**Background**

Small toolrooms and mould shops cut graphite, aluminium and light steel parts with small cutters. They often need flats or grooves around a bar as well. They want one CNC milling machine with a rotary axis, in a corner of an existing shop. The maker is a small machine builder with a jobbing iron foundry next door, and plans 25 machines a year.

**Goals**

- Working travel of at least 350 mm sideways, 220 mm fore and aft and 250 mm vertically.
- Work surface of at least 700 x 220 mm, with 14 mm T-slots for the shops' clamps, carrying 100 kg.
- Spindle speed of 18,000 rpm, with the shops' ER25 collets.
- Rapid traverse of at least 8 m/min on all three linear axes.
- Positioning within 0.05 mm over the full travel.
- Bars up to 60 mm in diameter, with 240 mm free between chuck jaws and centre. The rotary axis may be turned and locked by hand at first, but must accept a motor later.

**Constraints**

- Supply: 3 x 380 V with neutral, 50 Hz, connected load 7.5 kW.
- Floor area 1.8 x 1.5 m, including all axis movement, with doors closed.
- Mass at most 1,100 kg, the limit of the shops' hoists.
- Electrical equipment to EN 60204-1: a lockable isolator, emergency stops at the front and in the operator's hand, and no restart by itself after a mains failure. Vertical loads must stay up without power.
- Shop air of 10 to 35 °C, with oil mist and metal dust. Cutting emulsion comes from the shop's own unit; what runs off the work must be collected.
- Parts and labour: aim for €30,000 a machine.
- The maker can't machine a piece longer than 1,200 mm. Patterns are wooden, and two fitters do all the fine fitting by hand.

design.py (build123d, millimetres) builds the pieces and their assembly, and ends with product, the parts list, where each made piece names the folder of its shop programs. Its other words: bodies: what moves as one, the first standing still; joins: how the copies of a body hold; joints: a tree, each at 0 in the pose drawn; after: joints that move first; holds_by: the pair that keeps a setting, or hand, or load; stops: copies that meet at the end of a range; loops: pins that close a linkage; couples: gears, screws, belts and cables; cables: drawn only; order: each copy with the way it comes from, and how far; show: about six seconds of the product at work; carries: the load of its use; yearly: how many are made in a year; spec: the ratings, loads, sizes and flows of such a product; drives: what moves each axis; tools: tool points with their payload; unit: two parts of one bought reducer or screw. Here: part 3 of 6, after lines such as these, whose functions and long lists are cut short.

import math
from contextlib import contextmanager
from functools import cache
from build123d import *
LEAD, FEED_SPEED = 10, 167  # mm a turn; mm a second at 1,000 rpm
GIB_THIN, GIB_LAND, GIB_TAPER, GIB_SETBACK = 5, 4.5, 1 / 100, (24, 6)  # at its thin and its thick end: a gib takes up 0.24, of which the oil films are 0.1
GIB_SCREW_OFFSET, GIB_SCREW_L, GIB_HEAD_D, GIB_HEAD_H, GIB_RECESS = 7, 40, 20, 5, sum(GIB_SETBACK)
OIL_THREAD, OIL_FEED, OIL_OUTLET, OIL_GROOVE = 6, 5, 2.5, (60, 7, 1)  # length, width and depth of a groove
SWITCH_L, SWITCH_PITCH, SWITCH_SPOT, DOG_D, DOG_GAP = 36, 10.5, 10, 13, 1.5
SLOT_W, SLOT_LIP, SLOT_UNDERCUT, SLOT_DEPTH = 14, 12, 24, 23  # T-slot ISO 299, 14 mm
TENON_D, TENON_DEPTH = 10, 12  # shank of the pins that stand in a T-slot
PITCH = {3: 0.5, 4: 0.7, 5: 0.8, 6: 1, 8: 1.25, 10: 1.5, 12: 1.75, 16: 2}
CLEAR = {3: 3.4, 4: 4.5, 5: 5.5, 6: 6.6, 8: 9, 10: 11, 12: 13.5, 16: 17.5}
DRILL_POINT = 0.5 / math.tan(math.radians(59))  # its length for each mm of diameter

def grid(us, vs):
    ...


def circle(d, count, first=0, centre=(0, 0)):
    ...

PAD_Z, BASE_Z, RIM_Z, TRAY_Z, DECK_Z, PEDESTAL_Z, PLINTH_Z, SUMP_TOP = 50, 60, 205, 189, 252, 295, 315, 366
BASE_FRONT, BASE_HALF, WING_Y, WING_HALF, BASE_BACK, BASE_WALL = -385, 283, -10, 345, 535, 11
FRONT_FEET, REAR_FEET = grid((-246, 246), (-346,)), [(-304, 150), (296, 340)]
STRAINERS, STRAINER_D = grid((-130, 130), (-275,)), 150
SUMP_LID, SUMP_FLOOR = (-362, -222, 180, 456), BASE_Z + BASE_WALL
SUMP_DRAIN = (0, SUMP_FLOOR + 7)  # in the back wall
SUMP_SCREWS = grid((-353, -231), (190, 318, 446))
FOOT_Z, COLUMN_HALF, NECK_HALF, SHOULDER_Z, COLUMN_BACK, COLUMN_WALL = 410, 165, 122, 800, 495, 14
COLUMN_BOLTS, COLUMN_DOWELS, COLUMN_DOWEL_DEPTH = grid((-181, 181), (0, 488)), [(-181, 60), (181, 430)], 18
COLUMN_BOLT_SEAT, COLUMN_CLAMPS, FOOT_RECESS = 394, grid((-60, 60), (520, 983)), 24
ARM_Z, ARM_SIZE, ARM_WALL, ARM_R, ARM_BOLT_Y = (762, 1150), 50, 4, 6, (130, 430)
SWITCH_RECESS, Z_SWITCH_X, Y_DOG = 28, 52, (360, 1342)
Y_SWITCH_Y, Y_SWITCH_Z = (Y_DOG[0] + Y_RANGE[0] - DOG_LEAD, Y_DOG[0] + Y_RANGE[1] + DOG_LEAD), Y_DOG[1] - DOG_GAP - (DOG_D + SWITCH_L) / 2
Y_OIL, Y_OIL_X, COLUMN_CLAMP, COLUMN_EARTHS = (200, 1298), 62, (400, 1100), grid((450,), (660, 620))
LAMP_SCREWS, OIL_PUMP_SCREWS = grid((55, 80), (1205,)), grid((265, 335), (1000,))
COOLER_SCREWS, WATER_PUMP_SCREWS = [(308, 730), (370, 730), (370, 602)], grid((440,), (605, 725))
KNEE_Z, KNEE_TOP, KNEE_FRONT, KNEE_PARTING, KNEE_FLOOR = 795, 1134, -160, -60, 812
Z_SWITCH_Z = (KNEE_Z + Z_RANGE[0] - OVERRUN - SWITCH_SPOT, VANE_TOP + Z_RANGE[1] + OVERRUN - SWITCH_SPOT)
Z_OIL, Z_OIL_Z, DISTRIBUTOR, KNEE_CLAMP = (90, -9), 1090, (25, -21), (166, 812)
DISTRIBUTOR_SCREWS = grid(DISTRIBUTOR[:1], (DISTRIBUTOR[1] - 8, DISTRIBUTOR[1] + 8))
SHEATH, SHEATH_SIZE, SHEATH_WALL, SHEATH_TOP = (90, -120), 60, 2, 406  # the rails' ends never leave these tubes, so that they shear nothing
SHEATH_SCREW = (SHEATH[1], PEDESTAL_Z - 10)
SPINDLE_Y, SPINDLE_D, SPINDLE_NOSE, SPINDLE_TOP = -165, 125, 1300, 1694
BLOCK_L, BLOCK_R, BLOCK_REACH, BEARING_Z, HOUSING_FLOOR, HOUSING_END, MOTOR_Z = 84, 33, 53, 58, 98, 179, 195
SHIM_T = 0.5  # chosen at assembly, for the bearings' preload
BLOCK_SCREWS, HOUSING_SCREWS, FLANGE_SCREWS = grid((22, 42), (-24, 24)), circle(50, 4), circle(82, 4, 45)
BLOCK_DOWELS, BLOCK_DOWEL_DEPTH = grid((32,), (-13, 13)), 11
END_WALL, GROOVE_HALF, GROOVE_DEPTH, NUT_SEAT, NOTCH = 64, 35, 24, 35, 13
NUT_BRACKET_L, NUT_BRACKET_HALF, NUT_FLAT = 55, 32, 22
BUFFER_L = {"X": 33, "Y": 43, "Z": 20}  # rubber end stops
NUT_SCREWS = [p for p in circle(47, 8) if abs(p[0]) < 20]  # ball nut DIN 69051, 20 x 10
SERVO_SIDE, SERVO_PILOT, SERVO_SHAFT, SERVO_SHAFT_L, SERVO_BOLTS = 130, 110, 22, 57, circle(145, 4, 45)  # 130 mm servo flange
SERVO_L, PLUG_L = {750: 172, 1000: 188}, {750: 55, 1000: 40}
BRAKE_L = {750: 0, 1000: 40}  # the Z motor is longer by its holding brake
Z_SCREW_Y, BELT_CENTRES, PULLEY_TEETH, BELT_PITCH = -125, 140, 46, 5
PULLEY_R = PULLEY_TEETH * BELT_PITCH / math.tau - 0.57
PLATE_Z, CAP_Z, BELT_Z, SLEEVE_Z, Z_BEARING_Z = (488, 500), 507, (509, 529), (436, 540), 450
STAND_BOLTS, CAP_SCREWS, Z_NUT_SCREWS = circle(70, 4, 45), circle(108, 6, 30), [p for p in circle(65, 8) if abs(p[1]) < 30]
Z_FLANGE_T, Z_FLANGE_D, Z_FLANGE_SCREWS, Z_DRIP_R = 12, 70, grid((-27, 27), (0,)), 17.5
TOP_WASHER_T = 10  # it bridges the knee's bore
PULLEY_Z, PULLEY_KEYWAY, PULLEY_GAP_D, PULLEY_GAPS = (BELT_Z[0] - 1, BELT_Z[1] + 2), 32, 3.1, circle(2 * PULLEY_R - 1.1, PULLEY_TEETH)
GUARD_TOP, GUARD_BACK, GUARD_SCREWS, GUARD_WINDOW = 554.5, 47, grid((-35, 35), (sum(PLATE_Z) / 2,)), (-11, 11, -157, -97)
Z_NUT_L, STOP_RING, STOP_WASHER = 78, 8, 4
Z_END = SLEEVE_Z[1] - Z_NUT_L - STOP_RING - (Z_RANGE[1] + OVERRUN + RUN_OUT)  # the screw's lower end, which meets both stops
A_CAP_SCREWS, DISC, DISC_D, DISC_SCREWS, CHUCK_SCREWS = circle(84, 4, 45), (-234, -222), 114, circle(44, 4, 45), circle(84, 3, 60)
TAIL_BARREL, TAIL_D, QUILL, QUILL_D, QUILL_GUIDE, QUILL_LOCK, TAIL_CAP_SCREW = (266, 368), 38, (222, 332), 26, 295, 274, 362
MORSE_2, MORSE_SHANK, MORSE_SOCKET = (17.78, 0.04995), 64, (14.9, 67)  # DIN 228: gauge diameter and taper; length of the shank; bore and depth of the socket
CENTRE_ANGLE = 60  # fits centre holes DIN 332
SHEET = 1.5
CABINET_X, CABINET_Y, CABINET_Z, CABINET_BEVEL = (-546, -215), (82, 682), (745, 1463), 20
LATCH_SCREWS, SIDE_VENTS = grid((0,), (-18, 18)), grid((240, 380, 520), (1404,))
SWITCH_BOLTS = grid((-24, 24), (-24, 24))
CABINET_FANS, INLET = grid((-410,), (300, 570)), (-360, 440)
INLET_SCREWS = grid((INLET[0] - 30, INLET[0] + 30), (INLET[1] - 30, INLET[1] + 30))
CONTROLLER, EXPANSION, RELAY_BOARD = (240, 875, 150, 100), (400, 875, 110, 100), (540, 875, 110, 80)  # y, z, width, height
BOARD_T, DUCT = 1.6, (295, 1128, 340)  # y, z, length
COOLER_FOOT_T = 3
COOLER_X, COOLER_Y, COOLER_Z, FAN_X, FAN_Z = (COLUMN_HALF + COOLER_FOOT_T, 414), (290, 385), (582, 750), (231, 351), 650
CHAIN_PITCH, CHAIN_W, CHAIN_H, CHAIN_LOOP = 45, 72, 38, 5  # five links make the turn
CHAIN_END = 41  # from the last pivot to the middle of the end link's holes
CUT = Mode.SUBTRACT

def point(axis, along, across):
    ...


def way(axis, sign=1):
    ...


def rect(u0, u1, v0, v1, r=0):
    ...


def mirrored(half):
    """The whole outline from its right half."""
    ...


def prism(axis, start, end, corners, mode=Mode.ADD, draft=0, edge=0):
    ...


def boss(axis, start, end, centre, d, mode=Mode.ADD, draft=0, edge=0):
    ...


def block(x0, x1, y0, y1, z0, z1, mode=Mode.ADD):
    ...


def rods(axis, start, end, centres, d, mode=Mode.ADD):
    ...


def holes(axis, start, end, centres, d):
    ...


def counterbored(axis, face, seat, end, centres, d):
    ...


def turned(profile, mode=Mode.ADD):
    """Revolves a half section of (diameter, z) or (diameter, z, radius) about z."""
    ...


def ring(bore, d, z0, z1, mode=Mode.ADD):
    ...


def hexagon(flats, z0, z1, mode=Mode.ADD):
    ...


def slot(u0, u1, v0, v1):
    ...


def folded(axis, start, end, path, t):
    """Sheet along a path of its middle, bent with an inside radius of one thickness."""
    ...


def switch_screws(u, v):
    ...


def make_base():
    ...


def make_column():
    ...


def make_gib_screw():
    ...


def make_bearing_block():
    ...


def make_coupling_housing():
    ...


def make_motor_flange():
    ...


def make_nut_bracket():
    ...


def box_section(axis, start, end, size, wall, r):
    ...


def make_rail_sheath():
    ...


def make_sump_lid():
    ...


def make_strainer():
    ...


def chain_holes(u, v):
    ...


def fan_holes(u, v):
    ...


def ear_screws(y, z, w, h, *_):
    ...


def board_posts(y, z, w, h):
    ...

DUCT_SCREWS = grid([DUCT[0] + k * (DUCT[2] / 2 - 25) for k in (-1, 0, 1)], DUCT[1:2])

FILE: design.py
def make_relay_board():
    _, _, w, h = RELAY_BOARD
    with BuildPart() as board:  # brake relay and switch inputs
        block(-w / 2, w / 2, -h / 2, h / 2, 0, BOARD_T)
        holes("z", 0, BOARD_T, board_posts(0, 0, w, h), 3.2)
    return board.part


def make_cooler_housing():
    (x0, x1), (y0, y1), (z0, z1), h = COOLER_X, COOLER_Y, COOLER_Z, SHEET / 2
    with BuildPart() as housing:
        folded("x", x0, x1, [(y1, z1 - h), (y0 + h, z1 - h), (y0 + h, z0 + h), (y1, z0 + h)], SHEET)
        holes("y", y0, y0 + SHEET, grid(FAN_X, (FAN_Z,)), 112)
        holes("y", y0, y0 + SHEET, [p for x in FAN_X for p in fan_holes(x, FAN_Z)], CLEAR[4])
    return housing.part


def make_cooler_foot():
    with BuildPart() as foot:  # y and z of the machine, lying flat
        prism("z", 0, COOLER_FOOT_T, rect(COOLER_Y[0] - 4, COOLER_Y[1] + 4, COOLER_Z[0] - 4, COOLER_Z[1] + 4, 3))
        holes("z", 0, COOLER_FOOT_T, COOLER_SCREWS, CLEAR[5])
    return foot.part


# ================================================================ bought parts, to their catalogue sizes
FLATS = {3: 5.5, 4: 7, 5: 8, 6: 10, 8: 13, 12: 18, 16: 24, 24: 36}
NUT_H = {3: 2.4, 4: 3.2, 5: 4.7, 6: 5.2, 8: 6.8, 12: 10.8, 16: 14.8, 24: 21.5}
LOCK_NUT_H = {3: 4, 4: 5, 5: 6.2, 8: 9.2}
WASHER = {6: (6.4, 12, 1.6), 8: (8.4, 16, 1.6), 12: (13, 24, 2.5), 16: (17, 30, 3), 24: (25, 44, 4)}
CAP_HEAD = {3: (5.5, 2.5), 4: (7, 3), 5: (8.5, 4), 6: (10, 5), 8: (13, 6), 10: (16, 8), 12: (18, 10), 16: (24, 14)}
BUTTON_HEAD = {3: (5.7, 1.65, 2), 4: (7.6, 2.2, 2.5), 5: (9.5, 2.75, 3), 6: (10.5, 3.3, 4), 8: (14, 4.4, 5)}


def shank(d, length):
    tip = min(0.12 * d, 0.6)
    return [(0, -length), (d - 2 * tip, -length), (d, tip - length), (d, 0)]


def hex_head(flats, z0, z1):
    """A hexagon with chamfered corners."""
    corner = flats / math.cos(math.pi / 6)
    drop = (corner - flats) / 2 * 0.8
    with BuildPart(mode=Mode.PRIVATE) as head:
        hexagon(flats, z0, z1)
        turned([(0, z0), (flats - 0.1, z0), (corner + 0.1, z0 + drop), (corner + 0.1, z1 - drop), (flats - 0.1, z1), (0, z1)], Mode.INTERSECT)
    add(head.part)


@cache
def standard(name):
    kind, size = name.split()
    d, length = (*(float(v) for v in size.lstrip("M").split("x")), 0)[:2]
    with BuildPart() as part:
        if kind == "ISO4762":
            head, key = CAP_HEAD[d]
            turned(shank(d, length) + [(head, 0), (head, 0.9 * d), (head - 0.2 * d, d), (0, d)])
            hexagon(key, 0.45 * d, d, CUT)
        elif kind == "ISO7380":
            head, high, key = BUTTON_HEAD[d]
            turned(shank(d, length) + [(head, 0), (head, 0.15 * high), (0.91 * head, 0.4 * high), (0.42 * head, high), (0, high)])
            hexagon(key, 0.3 * high, high, CUT)
        elif kind == "ISO4017":
            turned(shank(d, length) + [(0, 0)])
            hex_head(FLATS[d], 0, {6: 4, 8: 5.3, 12: 7.5}[d])
        elif kind in ("ISO4026", "ROD"):
            turned(shank(d, length) + [(0, 0)])
            if kind == "ISO4026":
                hexagon(d / 2, -0.6 * d, 0, CUT)
        elif kind in ("ISO4032", "ISO10511"):
            hex_head(FLATS[d], 0, NUT_H[d])
            if kind == "ISO10511":
                turned([(0, NUT_H[d]), (0.94 * FLATS[d], NUT_H[d]), (0.8 * FLATS[d], LOCK_NUT_H[d]), (0, LOCK_NUT_H[d])])
            holes("z", 0, 30, [(0, 0)], d)
        elif kind == "CLINCH":
            turned([(d, -0.9), (5.4, -0.9), (5.4, 0), (7.9, 0), (7.9, 2), (d, 2)])
        elif kind == "ISO7089":
            ring(*WASHER[d][:2], 0, WASHER[d][2])
        elif kind == "MAGNET":
            rods("z", 0, length, [(0, 0)], d)
        elif kind == "ISO2338":
            turned([(0, 0), (0.8 * d, 0), (d, 0.1 * d), (d, length - 0.1 * d), (0.8 * d, length), (0, length)])
        elif kind == "STANDOFF":
            ring(d, {3: 4.2, 5: 7.1}[d], 0, length)
        elif kind == "STUD":
            turned([(0, 0), (d, 0), (d, length - 0.48), (d - 0.96, length), (0, length)])
    return part.part


def revolved(*profile):
    with BuildPart() as part:
        turned(list(profile))
    return part.part


def tube(bore, d, length):
    return revolved((bore, 0), (d, 0), (d, length), (bore, length))


def inner_ring(bore, d, width):
    """With the rolling elements, which stand in the outer ring's race."""
    a, b = bore + 0.32 * (d - bore), d - 0.22 * (d - bore)
    return revolved((bore, 0), (a, 0), (a, 0.22 * width), (b, 0.22 * width, 0.2 * width), (b, 0.78 * width, 0.2 * width), (a, 0.78 * width), (a, width), (bore, width))


def outer_ring(bore, d, width):
    a, b = d - 0.32 * (d - bore), d - 0.22 * (d - bore) + 0.04
    z0, z1 = 0.22 * width - 0.02, 0.78 * width + 0.02
    return revolved((a, 0), (d, 0), (d, width), (a, width), (a, z1), (b, z1), (b, z0), (a, z0))


def make_locknut(thread, d, high):
    with BuildPart() as nut:
        turned([(thread, 0), (d - 2, 0), (d, 1), (d, high - 1), (d - 2, high), (thread, high)])
        with PolarLocations(d / 2, 4):
            Box(4, d / 9, 3 * high, mode=CUT)
    return nut.part


def make_circlip():
    with BuildPart() as clip:
        ring(14.3, 18.6, 0, 1)
        rods("z", 0, 1, grid((9,), (-2.8, 2.8)), 3.8)
        holes("z", 0, 1, grid((9,), (-2.8, 2.8)), 1.7)
        block(0, 12, -0.7, 0.7, 0, 1, CUT)
    return clip.part


def make_diamond_pin(d, length, shank):
    with BuildPart() as pin:  # shank n6; its head bears on two narrow lands, across y, and takes up 0.15 either way along x
        turned([(0, 0), (0.8 * d, 0), (d + 0.015, 1), (d + 0.015, shank), (0.99 * d, shank), (0.99 * d, length - 0.2 * d), (0.8 * d, length), (0, length)])
        for side in (1, -1):
            prism("z", shank, length, [(side * x * d, y * d) for x, y in ((0.35, 0), (0.1, 0.6), (0.7, 0.6), (0.7, -0.6), (0.1, -0.6))], CUT)
    return pin.part


def make_tenon():
    d, head = TENON_D + 0.025, SLOT_W - 0.03
    return revolved((0, -10), (d - 2, -10), (d, -9), (d, 0), (head, 0), (head, 6), (head - 2, 8), (0, 8))  # z from its shoulder; shank r6


def make_shoulder_screw(length):
    with BuildPart() as screw:  # z from its shoulder
        turned(shank(6, 11) + [(8, 0), (8, length), (DOG_D, length), (DOG_D, length + 5), (DOG_D - 1, length + 5.5), (0, length + 5.5)])
        hexagon(4, length + 2.2, length + 5.5, CUT)
    return screw.part


def make_ring_nut(thread, flats):
    with BuildPart() as nut:
        hex_head(flats, 0, 4)
        holes("z", 0, 4, [(0, 0)], thread)
    return nut.part


def make_spherical_washer(bore, d, rim):
    """Its ball is drawn as the cone of its seat."""
    return revolved((bore, (bore - d) * DRILL_POINT), (d, 0), (d, rim), (bore, rim))


def make_gland(d, bore):
    with BuildPart() as gland:
        turned([(0, -7), (d, -7), (d, 0), (d - 1, 0), (d - 1, 7), (d + 5, 7), (d + 5, d), (d - 1, d + 6), (0, d + 6)])
        hexagon(d + 4, 0, 4)
        holes("z", -7, d + 6, [(0, 0)], bore)
    return gland.part


def make_lug():
    with BuildPart() as lug:
        ring(4.3, 8, 0, 0.8)
        block(3, 9, -2, 2, 0, 0.8)
        rods("x", 8, 16, [(0, 2)], 4)
    return lug.part


def make_key(w, h, length):
    with BuildPart() as key:
        prism("x", 0, h, slot(-w / 2, w / 2, 0, length))
    return key.part


def make_t_nut():
    with BuildPart() as nut:  # z from the slot's face
        prism("x", -11, 11, mirrored([(11, -20), (11, -SLOT_LIP), (6.85, -SLOT_LIP), (6.85, -4)]))
        holes("z", -20, 0, [(0, 0)], 12)
    return nut.part


def make_foot(top):
    with BuildPart() as foot:
        turned([(0, 8), (74, 8), (74, 14), (60, 20), (26, 23), (16, 26), (16, top - 1), (14, top), (0, top)])
    return foot.part


def ball_track(d, start, end):
    """The ball track is drawn as rings, one for each lead."""
    points, deep = [(d, start)], d / 6.5
    for z in range(int(start) + LEAD, int(end) - LEAD, LEAD):
        points += [(d, z), (d - deep, z + 1.6), (d - deep, z + 3.4), (d, z + 5)]
    return points + [(d, end)]


COUPLING_KEY = (110, 130)


def make_feed_screw(start):
    with BuildPart() as screw:
        turned([(0, start - 12), (14, start - 12), (15, start - 11.5), (15, start - 10.1), (14.3, start - 10.1), (14.3, start - 9), (15, start - 9), (15, start),
                *ball_track(20, start, BEARING_Z), (15, BEARING_Z), (15, 90), (12, 91), (12, 131.5), (11, 132), (0, 132)])
        prism("x", 3.5, 7, slot(-2, 2, *COUPLING_KEY), CUT)
    return screw.part


def make_feed_nut():
    with BuildPart() as nut:
        turned([(20.1, -50), (35, -50), (35.98, -49.5), (35.98, 0), (58, 0), (58, 10), (20.1, 10)])
        for side in (1, -1):
            block(side * NUT_FLAT, side * 40, -40, 40, -1, 11, CUT)
        holes("z", 0, 10, NUT_SCREWS, CLEAR[6])
    return nut.part


Z_SHOULDER, Z_KEY, Z_TOP = KNEE_Z - Z_FLANGE_T, (787, 807), KNEE_FLOOR + TOP_WASHER_T + 23.5


def make_z_screw():
    with BuildPart() as screw:
        turned([(0, Z_END + 18), (8, Z_END + 18), (8, Z_END), (29, Z_END), *ball_track(32, Z_END + 2, Z_SHOULDER), (23.98, Z_SHOULDER), (23.98, KNEE_FLOOR - 3), (24, KNEE_FLOOR - 3), (24, Z_TOP - 1.5), (21, Z_TOP), (0, Z_TOP)])
        prism("y", -8, -13, slot(-4, 4, *Z_KEY), CUT)
    return screw.part

def make_z_nut():
    z = SLEEVE_Z[1]
    with BuildPart() as nut:
        turned([(32.1, z - Z_NUT_L), (49, z - Z_NUT_L), (49.98, z - Z_NUT_L + 0.5), (49.98, z), (80, z), (80, z + 12), (32.1, z + 12)])
        for side in (1, -1):
            block(-50, 50, side * 31, side * 50, z - 1, z + 13, CUT)
        holes("z", z, z + 12, Z_NUT_SCREWS, CLEAR[8])
    return nut.part


def servo_outline(half=SERVO_SIDE / 2, corner=9):
    return mirrored([(half - corner, -half), (half, corner - half), (half, half - corner), (half - corner, half)])


def servo_plugs(watts):
    """Where the power and the encoder cable leave their plugs, z along the cable: elbows on X and Y, straight on Z."""
    turn = Rot(0, -130, 0) if watts == 750 else Rot(-90, 0, 0)
    return [Pos(0, y, SERVO_L[watts] - z) * turn * Pos(0, 0, PLUG_L[watts]) for y, z in ((88, 72), (76, 22 - BRAKE_L[watts]))]


def make_servo(watts):
    length, brake = SERVO_L[watts], BRAKE_L[watts]
    back = length - 50
    with BuildPart() as servo:  # z from the flange, away from the shaft; plugs toward +y
        prism("z", 0, 13, servo_outline())
        prism("z", 13, back, servo_outline(62, 32))
        with PolarLocations(62, 4), Locations(*[(0, v, back / 2 + 1) for v in range(-24, 25, 8)]):
            Box(5, 3.5, back - 32, mode=CUT)  # cooling ribs
        rods("z", -5, 0, [(0, 0)], SERVO_PILOT)
        if brake:
            prism("z", back, back + brake, servo_outline(60, 31))
        boss("z", back + brake, length + brake, (0, 0), 92, edge=4)  # encoder
        for end, start, d in zip(servo_plugs(watts), (58, 42), (30, 26)):
            root = end * Pos(0, 0, -PLUG_L[watts])
            _, y, z = root.position
            block(-17, 17, start, start + 12, z - 17, z + 17)
            rods("y", start, y + d / 2, [(0, z)], d)
            add([root * Solid.make_cylinder(d / 2 - 2, PLUG_L[watts] - 12), root * Solid.make_cylinder(d / 2 - 5, PLUG_L[watts])])
        holes("z", -5, back - 4, [(0, 0)], 25.1)
        holes("z", 14, back - 16, [(0, 0)], 72)
        holes("z", 0, 13, SERVO_BOLTS, CLEAR[8])
    return servo.part


def make_servo_rotor(watts):
    back = SERVO_L[watts] - 50
    with BuildPart() as rotor:
        turned([(0, -SERVO_SHAFT_L), (SERVO_SHAFT - 1, -SERVO_SHAFT_L), (SERVO_SHAFT, 0.5 - SERVO_SHAFT_L), (SERVO_SHAFT, -14), (25, -14), (25, 14.1), (71, 14.1),
                (71, back - 16.1), (25, back - 16.1), (25, back - 5), (0, back - 5)])
        prism("x", 8, 13.5, slot(-3, 3, -54, -26))  # key 6 x 6
        holes("z", -SERVO_SHAFT_L, 18 - SERVO_SHAFT_L, [(0, 0)], 6)
    return rotor.part


def make_coupling():
    with BuildPart() as coupling:
        turned([(12, 108), (56, 108), (56, 132), (40, 132), (40, 134), (56, 134), (56, 146), (40, 146), (40, 148), (56, 148), (56, 172), (SERVO_SHAFT, 172), (SERVO_SHAFT, 135), (12, 135)])
        block(0, 13.8, -3, 3, 136, 172, CUT)
        block(0, 7.8, -2, 2, 108, 135, CUT)
        for z0, z1 in ((108, 128), (152, 172)):
            block(-30, 0, -0.75, 0.75, z0, z1, CUT)
    return coupling.part


def make_motor_pulley():
    top = PLATE_Z[0] + SERVO_SHAFT_L + 0.5
    with BuildPart() as pulley:
        turned([(0, PULLEY_Z[0] - 2), (78, PULLEY_Z[0] - 2), (78, PULLEY_Z[0]), (2 * PULLEY_R, PULLEY_Z[0]), (2 * PULLEY_R, PULLEY_Z[1]), (0, PULLEY_Z[1])])
        holes("z", *PULLEY_Z, PULLEY_GAPS, PULLEY_GAP_D)
        turned([(0, BELT_Z[1] + 1), (78, BELT_Z[1] + 1), (78, BELT_Z[1] + 5), (64, BELT_Z[1] + 5), (62, BELT_Z[1] + 3), (36, BELT_Z[1] + 3), (36, top), (0, top)])
        rods("z", PLATE_Z[0] + 14, BELT_Z[0], [(0, 0)], 48)
        holes("z", PLATE_Z[0], top, [(0, 0)], SERVO_SHAFT + 0.02)
        block(-3, 3, -13.8, 0, PLATE_Z[0], top, CUT)
    return pulley.part


def make_belt():
    with BuildPart() as belt:  # its teeth are left off
        for r, mode in ((PULLEY_R + 1.8, Mode.ADD), (PULLEY_R + 0.01, CUT)):
            prism("z", *BELT_Z, slot(-r, r, -BELT_CENTRES - r, r), mode)
    return belt.part


# The motor spindle, about its own axis
PLUG, OUTLET, INLET_PORT = (0, -18), (-44, 15), (-22, 42)
TEE_Z, GAUGE_X, PIPE = 1720, -99, 13.2  # G1/4


def make_spindle_body():
    with BuildPart() as body:
        turned([(62, 1372), (94, 1372), (94, 1404), (SPINDLE_D - 2, 1404), (SPINDLE_D, 1405), (SPINDLE_D, 1647), (47, 1647), (47, 1612), (102, 1612), (102, 1440), (62, 1440)])
        ring(110, 117, 1455, 1600, CUT)  # water jacket
        holes("z", 1590, 1647, circle(113.5, 2, 120), 6)
    return body.part


def make_spindle_top():
    with BuildPart() as cap:
        turned([(0, 1647), (SPINDLE_D + 2, 1647), (SPINDLE_D + 2, 1651), (SPINDLE_D, 1651), (SPINDLE_D, SPINDLE_TOP - 1), (SPINDLE_D - 2, SPINDLE_TOP), (0, SPINDLE_TOP)])
        holes("z", 1647, 1675, [(0, 0)], 47)
        holes("z", SPINDLE_TOP - 12, SPINDLE_TOP, [OUTLET, INLET_PORT], PIPE)
        with Locations((*PLUG, SPINDLE_TOP)):
            Box(36, 36, 6)
        rods("z", SPINDLE_TOP, SPINDLE_TOP + 14, [PLUG], 33)
        rods("z", SPINDLE_TOP, SPINDLE_TOP + 24, [PLUG], 24)
    return cap.part


def make_spindle_shaft():
    return revolved((26, 1306), (32, 1306), (32, 1345), (35, 1345), (35, 1440), (42, 1440), (42, 1470), (57, 1470), (57, 1580), (34, 1580), (34, 1614), (25, 1614), (25, 1650), (0, 1650), (0, 1338), (17, 1338))


def make_collet_nut():
    with BuildPart() as nut:
        turned([(8, SPINDLE_NOSE), (35, SPINDLE_NOSE), (42, SPINDLE_NOSE + 4), (42, SPINDLE_NOSE + 20), (32, SPINDLE_NOSE + 20), (32, SPINDLE_NOSE + 5), (25.9, SPINDLE_NOSE + 5),
                (25.9, SPINDLE_NOSE + 6), (17.4, SPINDLE_NOSE + 36), (8, SPINDLE_NOSE + 36)])
        with PolarLocations(21, 6), Locations((0, 0, SPINDLE_NOSE + 5)):
            Box(5, 5, 14, mode=CUT)
    return nut.part


def make_spindle_plug():
    with BuildPart() as plug:
        turned([(24, 0), (27, 0), (27, 8), (30, 8), (30, 22), (26, 22), (26, 36), (28, 36), (28, 48), (22, 62), (28, 62), (28, 74), (24, 74), (24, 80), (16, 86), (0, 86), (0, 10), (24, 10)])
        for z0, z1, d in ((8, 22, 31), (62, 74, 29)):
            holes("z", z0, z1, circle(d, 10), 4)
        rods("x", -17, 17, [(0, 42), (0, 77)], 7)
    return plug.part


BANJO_H = 40


def make_water_tee():
    reach, z = GAUGE_X - OUTLET[0], TEE_Z - SPINDLE_TOP
    with BuildPart() as tee:  # a banjo: it stands still while its hollow bolt is screwed in
        ring(PIPE + 0.1, 22, 0, BANJO_H)
        rods("x", -8, reach - 24, [(0, z)], 20)
        rods("x", reach - 24, reach - 40, [(0, z)], 14)
        rods("y", 0, -14, [(reach, z)], 19)
        holes("z", z - 6, z + 6, [(0, 0)], 17)
        holes("x", 0, reach - 40, [(0, z)], 8)
        holes("y", -14, 0, [(reach, z)], PIPE)
    return tee.part


def make_banjo_bolt():
    with BuildPart() as bolt:
        rods("z", -10, BANJO_H, [(0, 0)], PIPE)
        hex_head(19, BANJO_H, BANJO_H + 12)
        holes("z", -10, BANJO_H + 12, [(0, 0)], 8)
        holes("x", -PIPE, PIPE, [(0, TEE_Z - SPINDLE_TOP)], 6)
        holes("z", BANJO_H + 2, BANJO_H + 12, [(0, 0)], PIPE)
    return bolt.part


def make_air_vent():
    with BuildPart() as vent:
        turned([(0, -9), (PIPE, -9), (PIPE, 0), (24, 0), (30, 8), (30, 27), (36, 27), (36, 40), (32, 40), (32, 51), (0, 53)])
        rods("z", 50, 60, [(9, 0)], 7)
        rods("z", 59, 65, [(9, 0)], 10)
    return vent.part


def make_gauge_dial():
    with BuildPart() as dial:
        ring(3, 66, 27, 29)
        for first in (5, 185):
            with PolarLocations(26, 13, first, 170, endpoint=True), Locations((0, 0, 29)):
                Box(5, 0.7, 0.8, mode=CUT)
    return dial.part


def make_gauge_needles():
    with BuildPart() as needles:
        turned([(0, 27), (3, 27), (3, 29), (8, 29), (8, 30.5), (0, 30.5)])
        for angle in (90, 208):
            with PolarLocations(12, 1, angle), Locations((0, 0, 30)):
                Box(24, 1.4, 0.8)
    return needles.part


def make_chuck():
    z0, z1 = DISC[1], DISC[1] + 55
    with BuildPart() as chuck:
        turned([(72, z0), (99, z0), (100, z0 + 0.5), (100, z0 + 5), (99, z0 + 5.5), (100, z0 + 6), (100, z1 - 1.5), (97, z1), (22, z1), (22, z0 + 3.5), (72, z0 + 3.5)])
        counterbored("z", z1, z1 - 10, z0, CHUCK_SCREWS, 8)
        with BuildPart(mode=Mode.PRIVATE) as jaw:
            prism("y", -7, 7, [(6, z1 - 1), (48, z1 - 1), (48, z1 + 10), (34, z1 + 10), (34, z1 + 19), (21, z1 + 19), (21, z1 + 28), (6, z1 + 28)])
        with BuildPart(mode=Mode.PRIVATE) as pinion:
            rods("x", 47, 51, [(0, z0 + 18)], 22)
            rods("x", 46, 51, [(0, z0 + 18)], 16, CUT)
            block(38, 51, -4, 4, z0 + 14, z0 + 22)
        with PolarLocations(0, 3):
            add(jaw.part)
            add(pinion.part, mode=CUT)
    return chuck.part


def make_live_centre():
    z, (gauge, taper), tip, d = QUILL[0], MORSE_2, 116, 22
    return revolved((0, tip), (d, tip + d / 2 / math.tan(math.radians(CENTRE_ANGLE / 2))), (d, 161), (42, 161), (46, 163), (46, 209), (42, 212), (gauge + 0.03, 212), (gauge + 0.03, z), (gauge + 0.03 - 56 * taper, z + 56), (14, z + 56), (14, z + MORSE_SHANK), (0, z + MORSE_SHANK))


def make_switch():
    with BuildPart() as switch:  # z from the face that carries it; its lead leaves toward -y
        prism("z", 0, 17, rect(-9, 9, -SWITCH_L / 2, SWITCH_L / 2, 2))
        holes("z", 0, 17, switch_screws(0, 0), CLEAR[3])
        holes("z", 11, 17, switch_screws(0, 0), 6)
    return switch.part


FITTING_L, ELBOW_Z = 11, 6


def make_oil_fitting(elbow):
    """Its mouth points along z, or along x if it is an elbow."""
    with BuildPart() as fitting:
        turned([(0, -5), (OIL_THREAD, -5), (OIL_THREAD, 0), (8, 0), (8, FITTING_L), (0, FITTING_L)])
        if elbow:
            rods("x", 0, FITTING_L, [(0, ELBOW_Z)], 7)
            holes("x", 0, FITTING_L, [(0, ELBOW_Z)], 3)
        holes("z", -5, ELBOW_Z + 2 if elbow else FITTING_L, [(0, 0)], 3.2)
    return fitting.part


def make_distributor():
    with BuildPart() as distributor:
        prism("z", 0, 12, rect(-22, 22, -17, 17, 2))
        holes("z", 0, 12, [(x - DISTRIBUTOR[0], y - DISTRIBUTOR[1]) for x, y in DISTRIBUTOR_SCREWS], CLEAR[4])
    return distributor.part


def make_cable_clamp(wide, high):
    with BuildPart() as clamp:  # about its screw; the cables run along y
        prism("y", -5, 5, slot(5, wide + 7, 0, high + 2))
        block(-5, 6 + high / 2, -5, 5, 0, 2)
        prism("y", -5, 5, rect(6, wide + 6, 1, high + 1, high / 2 - 0.1), CUT)
        holes("z", 0, 2, [(0, 0)], CLEAR[4])
    return clamp.part


def make_door_hinge():
    with BuildPart() as hinge:  # x from the column's side, y from the door's edge
        prism("z", -31, 31, [(0, 0), (17, 0), (17, -2), (2, -2), (2, -21), (0, -21)])
        rods("z", -31, 31, [(4.2, -4.2)], 7)
        holes("x", 0, 2, grid((-15,), (-18, 18)), CLEAR[4])
        holes("y", -2, 0, grid((12,), (-18, 18)), CLEAR[4])
    return hinge.part


def make_hinge_leaf(side):
    """About its pin; the leaf of side 1 has the outer knuckles and the pin."""
    with BuildPart() as leaf:
        block(side * 4, side * 18.5, -4, -2, -25, 25)
        for z0, z1 in ((-25, -10.1), (10.1, 25)) if side > 0 else ((-10.1, 10),):
            rods("z", z0, z1, [(0, 0)], 7)
            block(0, side * 5, -4, -2, z0, z1)
        rods("z", -25, 25, [(0, 0)], 3.05 - 0.05 * side, Mode.ADD if side > 0 else CUT)
        holes("y", -4, -2, grid((side * 11.5,), (-15, 15)), CLEAR[3])
    return leaf.part


CAM_SEAT = -16.2


def make_lock():
    with BuildPart() as lock:  # z from the door's face
        turned([(13, -16), (19, -16), (19, 0), (23, 0), (22, 3), (18, 4), (15, 4), (15, 2), (13, 2)])
        prism("z", -6, -3, [(-1, -1), (8.2, -1), (8.2, 3.4), (3.4, 8.2), (-1, 8.2)], CUT)  # a quarter turn
    return lock.part


def make_lock_barrel():
    with BuildPart() as barrel:
        turned([(0, CAM_SEAT), (12.9, CAM_SEAT), (12.9, 2), (14.9, 2), (14.9, 4), (0, 4)])
        block(0, 7.8, -1, 1, -5.8, -3.2)
        block(-3.5, 3.5, -3.5, 3.5, CAM_SEAT - 1.8, CAM_SEAT)
        holes("z", CAM_SEAT - 1.8, CAM_SEAT + 8, [(0, 0)], 5)
        block(-4, 4, -1, 1, 0, 4, CUT)
    return barrel.part


def make_cam(web, grip, reach):
    """Cranked at web, so that its tongue lies grip behind the door's face."""
    low, high = sorted((CAM_SEAT - 2, -grip - 2))
    with BuildPart() as cam:
        block(-8, web, -8, 8, CAM_SEAT - 2, CAM_SEAT)
        block(web - 2, web, -8, 8, low, high + 2)
        prism("z", -grip - 2, -grip, [(web, -8), (reach, -8, 6), (reach, 8, 6), (web, 8)])
        block(-3.52, 3.52, -3.52, 3.52, CAM_SEAT - 2, CAM_SEAT, CUT)
    return cam.part


def chain_cheeks(x, outer):
    """The two cheeks at a pivot of the energy chain: outer ones with eyes, or inner ones with pins."""
    w = CHAIN_W / 2
    for side in (1, -1):
        z0, z1 = (side * (w - 3.4), side * (w - 0.4)) if outer else (side * (w - 6.6), side * (w - 3.6))
        rods("z", z0, z1, [(x, 0)], CHAIN_H - 0.2)
        block(x, x + (25.5 if outer else -25.5), 2 - CHAIN_H / 2, CHAIN_H / 2 - 2, z0, z1)
        if outer:
            holes("z", z0, z1, [(x, 0)], 15.4)
        else:
            rods("z", z0, side * w, [(x, 0)], 15)


def make_chain_link():
    middle, half, w = CHAIN_PITCH / 2, CHAIN_H / 2, CHAIN_W / 2
    with BuildPart() as link:  # x from its eyes to its pins, y toward the inside of the loop
        chain_cheeks(0, True)
        chain_cheeks(CHAIN_PITCH, False)
        for side in (1, -1):
            block(middle - 3, middle + 3, 2 - half, half - 2, side * (w - 6.6), side * (w - 0.4))
            block(middle - 9, middle + 9, side * (half - 5), side * (half - 2), 6.6 - w, w - 6.6)
    return link.part


def make_chain_end(eyes, length, inside):
    """An end link, screwed on toward the inside of the loop or the outside."""
    out, floor, half, w = 1 if eyes else -1, 1 if inside else -1, CHAIN_H / 2, CHAIN_W / 2
    with BuildPart() as end:
        chain_cheeks(0, eyes)
        for side in (1, -1):
            block(out * 20, out * length, -half, half, side * (w - 6.6), side * (w - 0.4))
        block(out * 20, out * length, floor * half, floor * (half - 6), 2 - w, w - 2)
        holes("y", floor * half, floor * (half - 6), chain_holes(out * CHAIN_END, 0), CLEAR[5])
    return end.part


def switchgear(w, h, deep, foot=0):
    """z out of the back plate; a case with terminals above and below, and a label."""
    prism("z", foot, deep - 10, rect(-w / 2, w / 2, -h / 2, h / 2, 2))
    prism("z", foot, deep, rect(4 - w / 2, w / 2 - 4, 18 - h / 2, h / 2 - 18, 2))
    holes("z", deep - 16, deep, grid([w / 5 * k for k in (-1.5, -0.5, 0.5, 1.5)], (9 - h / 2, h / 2 - 9)), min(6, w / 6))
    block(-w / 5, w / 5, h / 2 - 36, h / 2 - 24, deep - 1, deep, CUT)


def make_unit(w, h, deep):
    with BuildPart() as unit:  # screwed on by two ears
        switchgear(w, h, deep)
        prism("z", 0, 3, rect(-12, 12, -h / 2 - 14, h / 2 + 14, 3))
        holes("z", 0, 3, ear_screws(0, 0, w, h), CLEAR[4])
    return unit.part


def make_module(w, h, deep):
    with BuildPart() as module:  # its foot hooks behind a top-hat rail
        switchgear(w, h, deep, 2.5)
        prism("x", -w, w, mirrored([(16.5, 0), (16.5, 6.5), (17.5, 6.5), (17.5, 7.5)]), CUT)
    return module.part


def make_top_hat(length):
    with BuildPart() as rail:  # EN 60715, 35 x 7.5
        prism("x", -length / 2, length / 2, mirrored([(13.5, 0), (13.5, 6.5), (17.5, 6.5), (17.5, 7.5), (12.5, 7.5), (12.5, 1)]))
        holes("z", 0, 1, grid((10 - length / 2, length / 2 - 10), (0,)), CLEAR[4])
    return rail.part


def make_main_switch():
    with BuildPart() as switch:  # z out of the wall's outer face
        prism("z", -SHEET - 68, -SHEET, rect(-31, 31, -31, 31, 4))
        holes("z", -SHEET - 12, -SHEET, SWITCH_BOLTS, 4)
        block(-3, 3, -3, 3, -SHEET, 10)
    return switch.part


def make_switch_handle():
    with BuildPart() as handle:
        prism("z", 0, 4, rect(-32, 32, -32, 32, 4))
        boss("z", 4, 18, (0, 0), 54, edge=2)
        prism("z", 18, 34, slot(-6, 6, -26, 26), edge=2)
        holes("x", -6, 6, grid((-15, 0, 15), (25,)), 8)  # for padlocks
        block(-3.05, 3.05, -3.05, 3.05, 0, 11, CUT)
        holes("z", 0, 4, SWITCH_BOLTS, CLEAR[4])
    return handle.part


PENDANT_MAGNETS = grid((0,), (-45, 45))


def make_pendant():
    with BuildPart() as pendant:  # z from its magnetic back
        prism("z", 0.5, 36, rect(-33, 33, -75, 75, 12), edge=4)
        holes("z", 0, 5, PENDANT_MAGNETS, 20.1)
        boss("z", 36, 50, (0, -38), 56, edge=2)  # handwheel
        rods("z", 50, 62, [(0, -20)], 8)
        rods("z", 36, 47, [(0, 12)], 16)  # axis switch
        rods("z", 36, 39, grid((-20, 0, 20), (42,)), 14)  # start, hold and reset
        rods("y", -95, -75, [(0, 18)], 12)
        holes("y", 55, 75, [(0, 21)], 22)
    return pendant.part


def make_hatch_latch():
    with BuildPart() as latch:  # z from the hatch's face; its bolt points along x
        prism("z", -SHEET - 10, -SHEET, rect(-12.5, 12.5, -23, 23, 2))
        prism("z", -SHEET, 1, rect(-11, 11, -12, 12, 1))
        prism("z", -5, 1, rect(-7, 4, -9, 9, 2), CUT)
        block(12, 24, -8, 8, -2 * SHEET - 4, -2 * SHEET)
        holes("z", -SHEET - 8, -SHEET, LATCH_SCREWS, 3)
    return latch.part


def make_fan_filter():
    with BuildPart() as grille:  # its mat isn't drawn
        prism("z", 0, 6, rect(-62, 62, -62, 62, 5))
        with GridLocations(10, 0, 11, 1):
            Box(7, 92, 14, mode=CUT)
        holes("z", 0, 6, fan_holes(0, 0), CLEAR[4])
    return grille.part


def make_cover_plug():
    x0, x1, y0, y1 = GUARD_WINDOW
    with BuildPart() as plug:
        prism("z", GUARD_TOP - SHEET, GUARD_TOP, slot(x0 - 0.2, x1 + 0.2, y0 - 0.2, y1 + 0.2))
        prism("z", GUARD_TOP, GUARD_TOP + 1.5, slot(x0 - 2, x1 + 2, y0 - 2, y1 + 2))
    return plug.part


def make_bought_board(w, h):
    with BuildPart() as board:
        block(-w / 2, w / 2, -h / 2, h / 2, 0, 1.6)
        holes("z", 0, 1.6, board_posts(0, 0, w, h), 3.2)
        for side in (1, -1):
            block(12 - w / 2, w / 2 - 12, side * (h / 2 - 10), side * (h / 2 - 1), 1.6, 13)
        block(-12, 12, -12, 12, 1.6, 4)
    return board.part


def make_duct():
    with BuildPart() as duct:
        prism("x", -DUCT[2] / 2, DUCT[2] / 2, [(-15, 0), (15, 0), (15, 40), (13, 40), (13, 2), (-13, 2), (-13, 40), (-15, 40)])
        with Locations(*[(30 * k, 0, 28) for k in range(-5, 6)]):
            Box(10, 40, 32, mode=CUT)
        holes("z", 0, 2, [(y - DUCT[0], 0) for y, _ in DUCT_SCREWS], CLEAR[4])
    return duct.part


def make_inlet():
    with BuildPart() as inlet:
        prism("z", 0, 4, rect(-37.5, 37.5, -37.5, 37.5, 6))
        turned([(0, -18), (50, -18), (50, 4), (63, 4), (63, 50), (57, 50), (57, 8), (0, 8)])
        rods("z", 8, 48, circle(30, 5), 6)
        holes("z", 0, 4, [(x - INLET[0], y - INLET[1]) for x, y in INLET_SCREWS], CLEAR[5])
    return inlet.part


def make_fan_frame():
    with BuildPart() as fan:
        prism("z", 0, 25, rect(-59.8, 59.8, -59.8, 59.8, 5))
        holes("z", 0, 25, [(0, 0)], 114)
        holes("z", 0, 25, fan_holes(0, 0), CLEAR[4])
        rods("z", 0, 4, [(0, 0)], 50)
        with PolarLocations(40, 4, 45):
            Box(40, 5, 3, align=(Align.CENTER, Align.CENTER, Align.MIN))
    return fan.part


def make_fan_wheel():
    with BuildPart() as wheel:
        turned([(0, 4), (54, 4), (54, 22, 3), (16, 22), (16, 23), (0, 23)])
        with PolarLocations(39, 5, 20), Locations(Pos(0, 0, 13.5) * Rot(28, 0, 0)):
            Box(30, 28, 1.5)
    return wheel.part


def make_radiator():
    x0, x1, y = FAN_X[0] - 60, FAN_X[1] + 60, COOLER_Y[0] + SHEET
    with BuildPart() as radiator:
        block(x0, x1, y, y + 45, FAN_Z - 60, FAN_Z + 60)
        with Locations(*[(x, y + 22, FAN_Z + 9 * k) for x in FAN_X for k in range(-5, 6)]):
            Box(92, 60, 5, mode=CUT)
        holes("y", y, y + 12, [p for x in FAN_X for p in fan_holes(x, FAN_Z)], 4)
        rods("x", x1, x1 + 16, grid((y + 22,), (FAN_Z - 30, FAN_Z + 30)), 14)
    return radiator.part


def make_pump(ears, d, high):
    """z out of the column's side; a tank on a foot with two ears."""
    with BuildPart() as pump:
        prism("z", 0, 4, rect(-ears[0] - 9, ears[0] + 9, -ears[1] - 9, ears[1] + 9, 4))
        block(-9, 9, -9, 9, 4, 12)
        rods("y", -high / 2, high / 2, [(0, d / 2 + 6)], d)
        rods("y", 0, high / 2 + 22, [(0, d / 2 + 6)], 12)
        rods("y", high / 2 + 16, high / 2 + 24, [(0, d / 2 + 6)], 24)
        holes("z", 0, 4, [ears, (-ears[0], -ears[1])], CLEAR[5])
    return pump.part


MONITOR = (-603, -257, 1508, 1810)
MONITOR_Y, SCREEN = 120, (-588, -272, 1538, 1792)


def make_monitor():
    x0, x1, z0, z1 = MONITOR
    with BuildPart() as monitor:
        prism("y", MONITOR_Y + 28, MONITOR_Y, rect(*MONITOR, 5), edge=2)
        prism("y", MONITOR_Y + 28, MONITOR_Y + 55, rect(x0 + 40, x1 - 40, z0 + 25, z1 - 35, 30), draft=25)
        prism("y", MONITOR_Y, MONITOR_Y + 5, rect(*SCREEN), CUT)
        rods("y", MONITOR_Y - 1.5, MONITOR_Y, [((x0 + x1) / 2, z0 + 12)], 10)
    return monitor.part


def make_screen():
    with BuildPart() as screen:
        prism("y", MONITOR_Y + 3, MONITOR_Y + 5, rect(*SCREEN))
    return screen.part


def make_monitor_stand():
    x, z, y = (MONITOR[0] + MONITOR[1]) / 2, CABINET_Z[1], MONITOR_Y
    with BuildPart() as stand:
        prism("x", x - 95, x + 95, [(y - 22, z), (y + 150, z), (y + 150, z + 15, 10), (y - 22, z + 15, 13)])
        prism("x", x - 40, x + 40, [(y + 55, z + 10), (y + 85, z + 10), (y + 85, z + 170, 20), (y + 55, z + 170)])
        prism("x", x - 40, x + 40, rect(y + 22, y + 60, z + 10, z + 42, 10))
    return stand.part


LAMP = Pos(-181, 8, 1456) * Rot(0, -5, 0)


def make_lamp_shade():
    return revolved((120, 0), (126, 0), (126, 3), (120, 5), (116, 50, 80), (100, 80), (96, 82), (80, 118, 90), (42, 160, 4), (0, 160),
                    (0, 108), (78, 108), (97, 78), (113, 50))


def make_lamp_switch():
    with BuildPart() as toggle:  # on the shade's front
        prism("y", -40, -50, circle(17, 6, 0, (-12, 103)))
        rods("y", -50, -55, [(-12, 103)], 11)
        rods("y", -55, -66, [(-12, 103)], 4)
        add([make_lamp_shade(), revolved((0, 78), (97, 78), (78, 108), (0, 108))], mode=CUT)
    return toggle.part


NECK_PATH = [(-181, 75, 1512), (-181, 75, 1560), (-122, 75, 1580), (-112, 62, 1450), (-152, 60, 1350), (-152, 60, 1240)]  # control points


def make_gooseneck():
    with BuildPart() as neck:
        line = Edge.make_bezier(*NECK_PATH)
        add(Solid.sweep(Face(Wire.make_circle(6.5, Plane(line @ 0, z_dir=line % 0))), line))
    return neck.part


def make_lamp_joint():
    x, y, z = NECK_PATH[0]
    with BuildPart() as joint:
        rods("z", z - 44, z, [(x, y)], 16)
        block(x - 7, x + 7, y - 14, y, z - 42, z - 26)
        add([LAMP * make_lamp_shade(), LAMP * revolved((0, 0), (121, 0), (114, 50), (0, 50))], mode=CUT)
    return joint.part


def make_lamp_foot():
    with BuildPart() as foot:
        prism("x", -NECK_HALF, -NECK_HALF - 5, rect(47, 88, 1197, 1236, 4))
        block(-NECK_HALF - 42, -NECK_HALF, 49, 71, 1218, NECK_PATH[-1][2])
        holes("x", -NECK_HALF, -NECK_HALF - 5, LAMP_SCREWS, CLEAR[5])
    return foot.part


def make_tube_cap():
    with BuildPart() as cap:
        prism("y", -2.5, 0, rect(-ARM_SIZE / 2, ARM_SIZE / 2, -ARM_SIZE / 2, ARM_SIZE / 2, ARM_R))
        box_section("y", 0, 12, ARM_SIZE - 2 * ARM_WALL + 0.08, 2, ARM_R - ARM_WALL + 0.04)
    return cap.part


# ================================================================ the pieces, their places and the order of work
PIECES, SHAPES, PLACES, BODIES, JOINS, ORDER = {}, {}, {}, {"frame": []}, [], [[]]
HERE = Location()
UP, DOWN, FRONT, BACK, LEFT, RIGHT = (0, 0, 1), (0, 0, -1), (0, -1, 0), (0, 1, 0), (-1, 0, 0), (1, 0, 0)
MACHINE_GREY, CREAM, CABINET_GREY, CLAMP_GREY = "#c2c0b8 paint", "#dedbc6 paint", "#d3d9d4 paint", "#b4b9bd paint"
IRON, S235, C45, ALUMINIUM, DC01 = "cast iron", "mild steel S235", "steel C45", "aluminium 6061-T6", "steel DC01"


def made(name, shape, material, finish="steel", **more):
    PIECES[name], SHAPES[name] = {"folder": name.lower().replace(" ", "_"), "material": material, "finish": finish, **more}, shape
    return name


def bought(name, what, shape=None, finish=None, **more):
    PIECES[name] = {"bought": what, **({"finish": finish} if finish else {}), **more}
    SHAPES[name] = shape or (lambda: standard(what))
    return name


def threads(d, axis, start, end, centres=((0, 0),), male=False, pitch=None):
    return [{"male": male, "d": d, "pitch": pitch or PITCH[d], "from": list(point(axis, start, c)), "to": list(point(axis, end, c))} for c in centres]


def place(name, body, *places):
    """Gives the names of the new copies."""
    known = PLACES.setdefault(name, [])
    names = [f"{name}-{len(known) + k + 1}" for k in range(len(places) or 1)]
    known += places or [HERE]
    BODIES.setdefault(body, []).extend(names)
    return names


def put(names, side=None, travel=0, **how):
    ORDER[-1].append({"put": names, **({"from": list(side), "travel": travel} if side else {}), **how})
    return names[0]


@contextmanager
def group(name, side, travel, aside=None):
    ORDER.append([])
    yield
    steps = ORDER.pop()
    way_in = {"path": [[travel * v for v in side], list(aside)]} if aside else {"from": list(side), "travel": travel}
    ORDER[-1] += [{"group": name, "steps": steps}, {"put": ["@" + name], **way_in}]


def join(a, b, how):
    JOINS.append([a, b, how])


def facing(axis, along, out, centres, frame=HERE):
    """Places whose z points out of a face."""
    return [frame * Location(Plane(point(axis, along, c), z_dir=way(axis, out))) for c in centres]


def out_of(at, sign=1):
    return tuple(round(v, 6) for v in (Location(at.wrapped) * Pos(0, 0, sign)).position - at.position)


def fasten(name, what, body, axis, seat, out, centres, frame=HERE, travel=None, finish=None, aside=None):
    """Screws, nuts or washers that come onto a face, straight or first from aside."""
    places = facing(axis, seat, out, centres, frame)
    finish = finish or ("blackened steel" if what.startswith(("ISO4762", "ISO7380", "ISO4026")) else "zinc steel")
    names = place(bought(name, what, finish=finish), body, *places)
    travel = travel or float(what.partition("x")[2] or 25) + 3
    if aside:
        put(names, path=[[travel * v for v in out_of(places[0])], *map(list, aside)])
    else:
        put(names, out_of(places[0]), travel)
    return names


def on_face(origin, x_dir, z_dir):
    return Location(Plane(origin, x_dir=x_dir, z_dir=z_dir))


def upright(y, left=False, t=0):
    """A flat piece that is drawn in x and z, with its back at y; left: turned over."""
    return Location(Plane((0, y - t, 0), x_dir=(-1, 0, 0), z_dir=BACK) if left else Plane((0, y, 0), x_dir=(1, 0, 0), z_dir=FRONT))


def bearing(name, what, size, grams, fixed, turning, at):
    """Gives the inner and the outer ring."""
    return (place(bought(name + " inner", what, lambda: inner_ring(*size), "steel", grams=0.5 * grams), turning, at)
            + place(bought(name + " outer", what, lambda: outer_ring(*size), "steel", grams=0.5 * grams), fixed, at))


def fit_end_bearing(fixed, turning, at, travel):
    """The floating bearing of a feed screw, between its shoulder and a circlip."""
    put(bearing("End bearing", "sealed deep groove ball bearing 6002-2RS, 15 x 32 x 9", (15, 32, 9), 30, fixed, turning, at), out_of(at, -1), travel)
    put(place(bought("Circlip", "circlip DIN 471 15 x 1", make_circlip, "blackened steel", material="spring steel", flexible=True), turning, at * Pos(0, 0, -1.05)), in_place="opened")


def servo(watts, fixed, turning, at):
    what, kg = {750: ("AC servo motor 750 W 1000 rpm 7.2 N m, 130 mm flange, with encoder 2500 lines", 8),
                1000: ("AC servo motor 1000 W 1000 rpm 9.5 N m, 130 mm flange, with encoder 2500 lines and spring-applied holding brake 13 N m (24 V 19 W to release, with varistor)", 11)}[watts]
    stator = bought(f"Servo {watts} W stator", what, lambda: make_servo(watts), "black paint", grams=720 * kg)
    rotor = bought(f"Servo {watts} W rotor", what, lambda: make_servo_rotor(watts), "steel", grams=280 * kg, threads=threads(6, "z", -SERVO_SHAFT_L, 18 - SERVO_SHAFT_L))
    return place(stator, fixed, at) + place(rotor, turning, at)


def fit_gib(name, shape, slideway, body):
    put(place(made(name, shape, IRON, "cast iron"), body, slideway.gib_place()), out_of(slideway.at), slideway.end - slideway.start + 10)
    made("Gib screw", make_gib_screw, C45, "blackened steel", threads=threads(8, "z", -2.5, -GIB_SCREW_L, male=True))
    for centre, z, out in slideway.gib_screws():
        at = facing("z", z - out * GIB_SETBACK[out > 0], out, [centre], slideway.at)[0]
        put(place("Gib screw", body, at), out_of(at), GIB_SCREW_L + GIB_SETBACK[out > 0] + 3)


def fit_switches(body, places, sensing="end"):
    name = bought(f"Limit switch, {sensing}", f"inductive proximity switch 18 x 17 x 36, senses 4 mm at its {sensing}, two wires, 24 V NC", make_switch, "#4f7d55 plastic", grams=45)
    for at in places:
        put(place(name, body, at), out_of(at), 20)
        fasten("Switch screw", "ISO4762 M3x16", body, "z", 11, 1, switch_screws(0, 0), at)


def fit_dog(axis, body, at, length):
    """The head of a shoulder screw, which the limit switches sense."""
    name = bought(f"{axis} dog, thread lock", f"shoulder screw ISO 7379 8 x {length}, M6", lambda: make_shoulder_screw(length), "blackened steel", threads=threads(6, "z", 0, -11, male=True))
    put(place(name, body, at), out_of(at), 14)


MOUTHS = {}  # where each oil line and earth wire ends: body, place and the way into it


def mouth(name, body, at, out):
    MOUTHS[name] = (body, tuple(at.position), tuple(at.position - (at * Pos(*out)).position))


def fit_oiler(name, body, at, elbow=True):
    kind = bought("Oil elbow" if elbow else "Oil nipple", f"{'elbow' if elbow else 'straight'} tube fitting M{OIL_THREAD} for 4 mm tube, with sealing ring", lambda: make_oil_fitting(elbow), "brass",
                  threads=threads(OIL_THREAD, "z", 0, -5, male=True))
    put(place(kind, body, at), out_of(at), 8)
    mouth(name, body, at * (Pos(FITTING_L, 0, ELBOW_Z) if elbow else Pos(0, 0, FITTING_L)), RIGHT if elbow else UP)


def fit_clamp(body, at, wide, high):
    name = bought(f"Cable clamp {wide}", f"lined cable clamp for {wide} x {high} mm", lambda: make_cable_clamp(wide, high), "zinc steel" if high > 4 else "white plastic", grams=wide / 3)
    put(place(name, body, at), out_of(at), 15)
    fasten("Clamp fixing screw, thread lock", "ISO7380 M4x8", body, "z", 2, 1, [(0, 0)], at, 24)


def fit_earth(name, body, at, sheet=None, t=SHEET):
    """One wire to a point: on a stud in a sheet, or under a screw in a casting. The face under the washer is left bare."""
    if sheet:
        join(put(place(bought("Earth stud", "STUD M4x10", finish="zinc steel"), body, at * Pos(0, 0, -t)), out_of(at, -1), 14), sheet, "press")
    put(place(bought("Earth washer", "toothed lock washer DIN 6798 A 4.3", lambda: tube(4.3, 8, 0.5), "zinc steel"), body, at), out_of(at), 12)
    put(place(bought("Earth lug", "ring lug DIN 46234 4-6", make_lug, "tinned copper"), body, at * Pos(0, 0, 0.5)), out_of(at), 12)
    fasten(*(("Earth nut", "ISO4032 M4") if sheet else ("Earth screw", "ISO7380 M4x8")), body, "z", 1.3, 1, [(0, 0)], at, 12, "brass")
    mouth(name, body, at * Pos(16, 0, 2.5), RIGHT)


def build_screw(axis, drive, start, nut_z, carrier):
    """A feed screw with its nut, the nut's bracket and two buffers."""
    what, turning = "ball screw 20 x 10, class 5, with flanged nut", axis.lower() + " screw"
    screw = bought(f"{axis} ball screw", what, lambda: make_feed_screw(start), "steel", material=C45, threads=threads(15, "z", 90, 79, male=True, pitch=1))
    at = drive * Pos(0, 0, nut_z)
    put(place(screw, turning, drive) + place(bought("Ball nut", what, make_feed_nut, "steel", grams=420), carrier, at))
    put(place(made("Nut bracket", make_nut_bracket, S235, "blackened steel"), carrier, at), out_of(drive, -1), nut_z - start + 15)
    fasten("Ball nut screw", "ISO4762 M6x20", carrier, "z", 10, 1, NUT_SCREWS, at)
    length = BUFFER_L[axis]
    buffer = bought(f"{axis} buffer", f"rubber buffer ring 19 x 34 x {length}", lambda: tube(19, 34, length), "black rubber", material="rubber NBR")
    for z, sign, travel in ((start + 1.5, -1, 70), (-END_WALL - 0.5 - length, 1, 250)):
        join(put(place(buffer, turning, drive * Pos(0, 0, z)), out_of(drive, sign), travel), screw + "-1", "press")

def fit_drive(axis, drive, body, casting):
    """Fixed bearings, coupling and motor of X or Y."""
    turning, screw, out = axis.lower() + " screw", f"{axis} ball screw-1", out_of(drive)
    join(fasten("Block dowel", "ISO2338 6x20", body, "z", -BLOCK_DOWEL_DEPTH, 1, BLOCK_DOWELS[:1], drive, finish="steel")[0], casting, "press")
    pin = bought("Block diamond pin", "diamond locating pin 6 x 20", lambda: make_diamond_pin(6, 20, BLOCK_DOWEL_DEPTH), "steel")
    join(put(place(pin, body, drive * Pos(*BLOCK_DOWELS[1], -BLOCK_DOWEL_DEPTH) * Rot(0, 0, 90)), out, 23), casting, "press")
    put(place(made("Bearing block", make_bearing_block, S235), body, drive), out, 140)
    fasten("Block screw", "ISO4762 M8x70", body, "z", 56, 1, BLOCK_SCREWS, drive, 102)
    for z in (BEARING_Z, BEARING_Z + 11):
        put(bearing("Thrust bearing", "sealed angular contact ball bearing 7202 B-2RS, greased for life, 15 x 35 x 11", (15, 35, 11), 45, body, turning, drive * Pos(0, 0, z)), out, 80)
    bought("Screw locknut", "locknut KMK 2, M15x1, with its own lock", lambda: make_locknut(15, 25, 9), "blackened steel", threads=threads(15, "z", 0, 9, pitch=1))
    put(place("Screw locknut", turning, drive * Pos(0, 0, BEARING_Z + 22)), out, 56)
    put(place(bought("Bearing shim", "shim ring 29 x 35 x 0.5, from a set in steps of 0.02", lambda: tube(29, 34.9, SHIM_T), "steel"), body, drive * Pos(0, 0, BEARING_Z + 22)), out, 56)
    put(place(bought("Coupling key", "parallel key DIN 6885 4 x 4 x 20", lambda: make_key(4, 4, 20), "steel"), turning, drive * Pos(3.5, 0, COUPLING_KEY[0])), out_of(drive * Rot(0, 90, 0)), 10)
    put(place(made("Coupling housing", make_coupling_housing, ALUMINIUM, "aluminium"), body, drive), out, 56)
    fasten("Housing screw", "ISO4762 M6x25", body, "z", HOUSING_FLOOR, 1, HOUSING_SCREWS, drive, 110)
    coupling = put(place(bought("Coupling", "disc coupling 56 x 64, keyed clamp hubs 12 and 22, 25 N m", make_coupling, "aluminium", grams=390), turning, drive), out, 75)
    put(place(made("Motor flange", make_motor_flange, ALUMINIUM, "aluminium"), body, drive), out, 10)
    fasten("Flange screw, thread lock", "ISO4762 M6x16", body, "z", MOTOR_Z - 12, 1, FLANGE_SCREWS, drive, 32)
    motor = servo(750, body, turning, drive * Pos(0, 0, MOTOR_Z))
    put(motor, out, 62)
    fasten("Motor bolt", "ISO4762 M8x25", body, "z", MOTOR_Z + 13, 1, SERVO_BOLTS, drive)
    join(coupling, screw, "clamp")
    join(coupling, motor[1], "clamp")


# ---- feet, base, column
FOOT = "levelling mount M16 with rubber pad"
for name, centres, top in (("Front foot", FRONT_FEET, RIM_Z + 20), ("Rear foot", REAR_FEET, DECK_Z + 22)):
    bought(name, FOOT, lambda top=top: make_foot(top), "zinc steel", threads=threads(16, "z", top, 27, male=True))
    place(name, "frame", *[Pos(*c) for c in centres])
FEET = ["Front foot-1", "Front foot-2", "Rear foot-1", "Rear foot-2"]
put(FEET + place(bought("Foot pad", FOOT, lambda: revolved((0, 0), (78, 0, 2), (78, 8, 2), (0, 8)), "#c9bd58 rubber", material="rubber NBR"), "frame", *[Pos(*c) for c in FRONT_FEET + REAR_FEET]))
fasten("Foot nut", "ISO4032 M16", "frame", "z", PAD_Z - 17.8, 1, FRONT_FEET + REAR_FEET, travel=250)
fasten("Foot washer", "ISO7089 M16", "frame", "z", PAD_Z - 3, 1, FRONT_FEET + REAR_FEET, travel=240)
put(place(made("Base", make_base, IRON, MACHINE_GREY), "frame"), UP, 240)
for centres, z in ((FRONT_FEET, RIM_Z - 2), (REAR_FEET, DECK_Z)):
    fasten("Foot washer", "ISO7089 M16", "frame", "z", z, 1, centres)
    fasten("Foot nut", "ISO4032 M16", "frame", "z", z + 3, 1, centres)
put(place(made("Sump lid", make_sump_lid, DC01, MACHINE_GREY), "frame", Pos(0, 0, SUMP_TOP)), UP, 10)
fasten("Lid screw", "ISO7380 M5x8", "frame", "z", SUMP_TOP + 2, 1, SUMP_SCREWS)
PLUG_SCREW = "ISO4026 M12x12"
bought("Drain plug", PLUG_SCREW + " with an all-round sealing thread lock, DIN 267-28", lambda: standard(PLUG_SCREW), "blackened steel")
put(place("Drain plug", "frame", *facing("y", BASE_BACK + 1, 1, [SUMP_DRAIN])), BACK, 15)
for side in (1, -1):
    put(place(made("Rail sheath", make_rail_sheath, S235, "white paint"), "frame", Pos(side * SHEATH[0], SHEATH[1], 0)), UP, PEDESTAL_Z - SUMP_FLOOR + 10)
    fasten("Sheath screw, thread lock", "ISO4026 M6x12", "frame", "x", side * (SHEATH[0] + SHEATH_SIZE / 2 + 12), side, [SHEATH_SCREW])
for centre in STRAINERS:
    join(put(place(made("Strainer", make_strainer, DC01, MACHINE_GREY), "frame", Pos(*centre, TRAY_Z - 3)), UP, 30), "Base-1", "rests")
(x0, y0), (x1, y1) = COLUMN_DOWELS  # a round pin and a diamond pin, as base and column are reamed apart
join(*fasten("Column dowel", "ISO2338 10x35", "frame", "z", PLINTH_Z - COLUMN_DOWEL_DEPTH, 1, [(x0, y0)], finish="steel"), "Base-1", "press")
join(put(place(bought("Diamond pin", "diamond locating pin 10 x 35", lambda: make_diamond_pin(10, 35, COLUMN_DOWEL_DEPTH), "steel"), "frame", on_face((x1, y1, PLINTH_Z - COLUMN_DOWEL_DEPTH), (x1 - x0, y1 - y0, 0), UP)), UP, 38), "Base-1", "press")
put(place(made("Column", make_column, IRON, MACHINE_GREY), "frame"), UP, 60)
bought("Column washer", "spherical washer DIN 6319 C 17", lambda: make_spherical_washer(17, 30, 1.3), "blackened steel")
put(place("Column washer", "frame", *facing("z", COLUMN_BOLT_SEAT - DRILL_POINT, 1, COLUMN_BOLTS)), UP, 40)
fasten("Column bolt", "ISO4762 M16x110", "frame", "z", COLUMN_BOLT_SEAT - DRILL_POINT + 1.3, 1, COLUMN_BOLTS, travel=132)
fit_switches("frame", [on_face((Z_SWITCH_X, SWITCH_RECESS, z), RIGHT, FRONT) for z in Z_SWITCH_Z], "face")
fit_switches("frame", [on_face((NECK_HALF, y, Y_SWITCH_Z), BACK, RIGHT) for y in Y_SWITCH_Y])
for name, side in (("Y right", 1), ("Y left", -1)):
    fit_oiler(name, "frame", on_face((side * NECK_HALF, *Y_OIL), DOWN, (side, 0, 0)))
for name, place_across, heading in zip(("column in", "column out"), COLUMN_EARTHS, (BACK, FRONT)):
    fit_earth(name, "frame", on_face((-COLUMN_HALF, *place_across), heading, LEFT))
fit_clamp("frame", on_face((NECK_HALF, *COLUMN_CLAMP), UP, RIGHT), 24, 10)
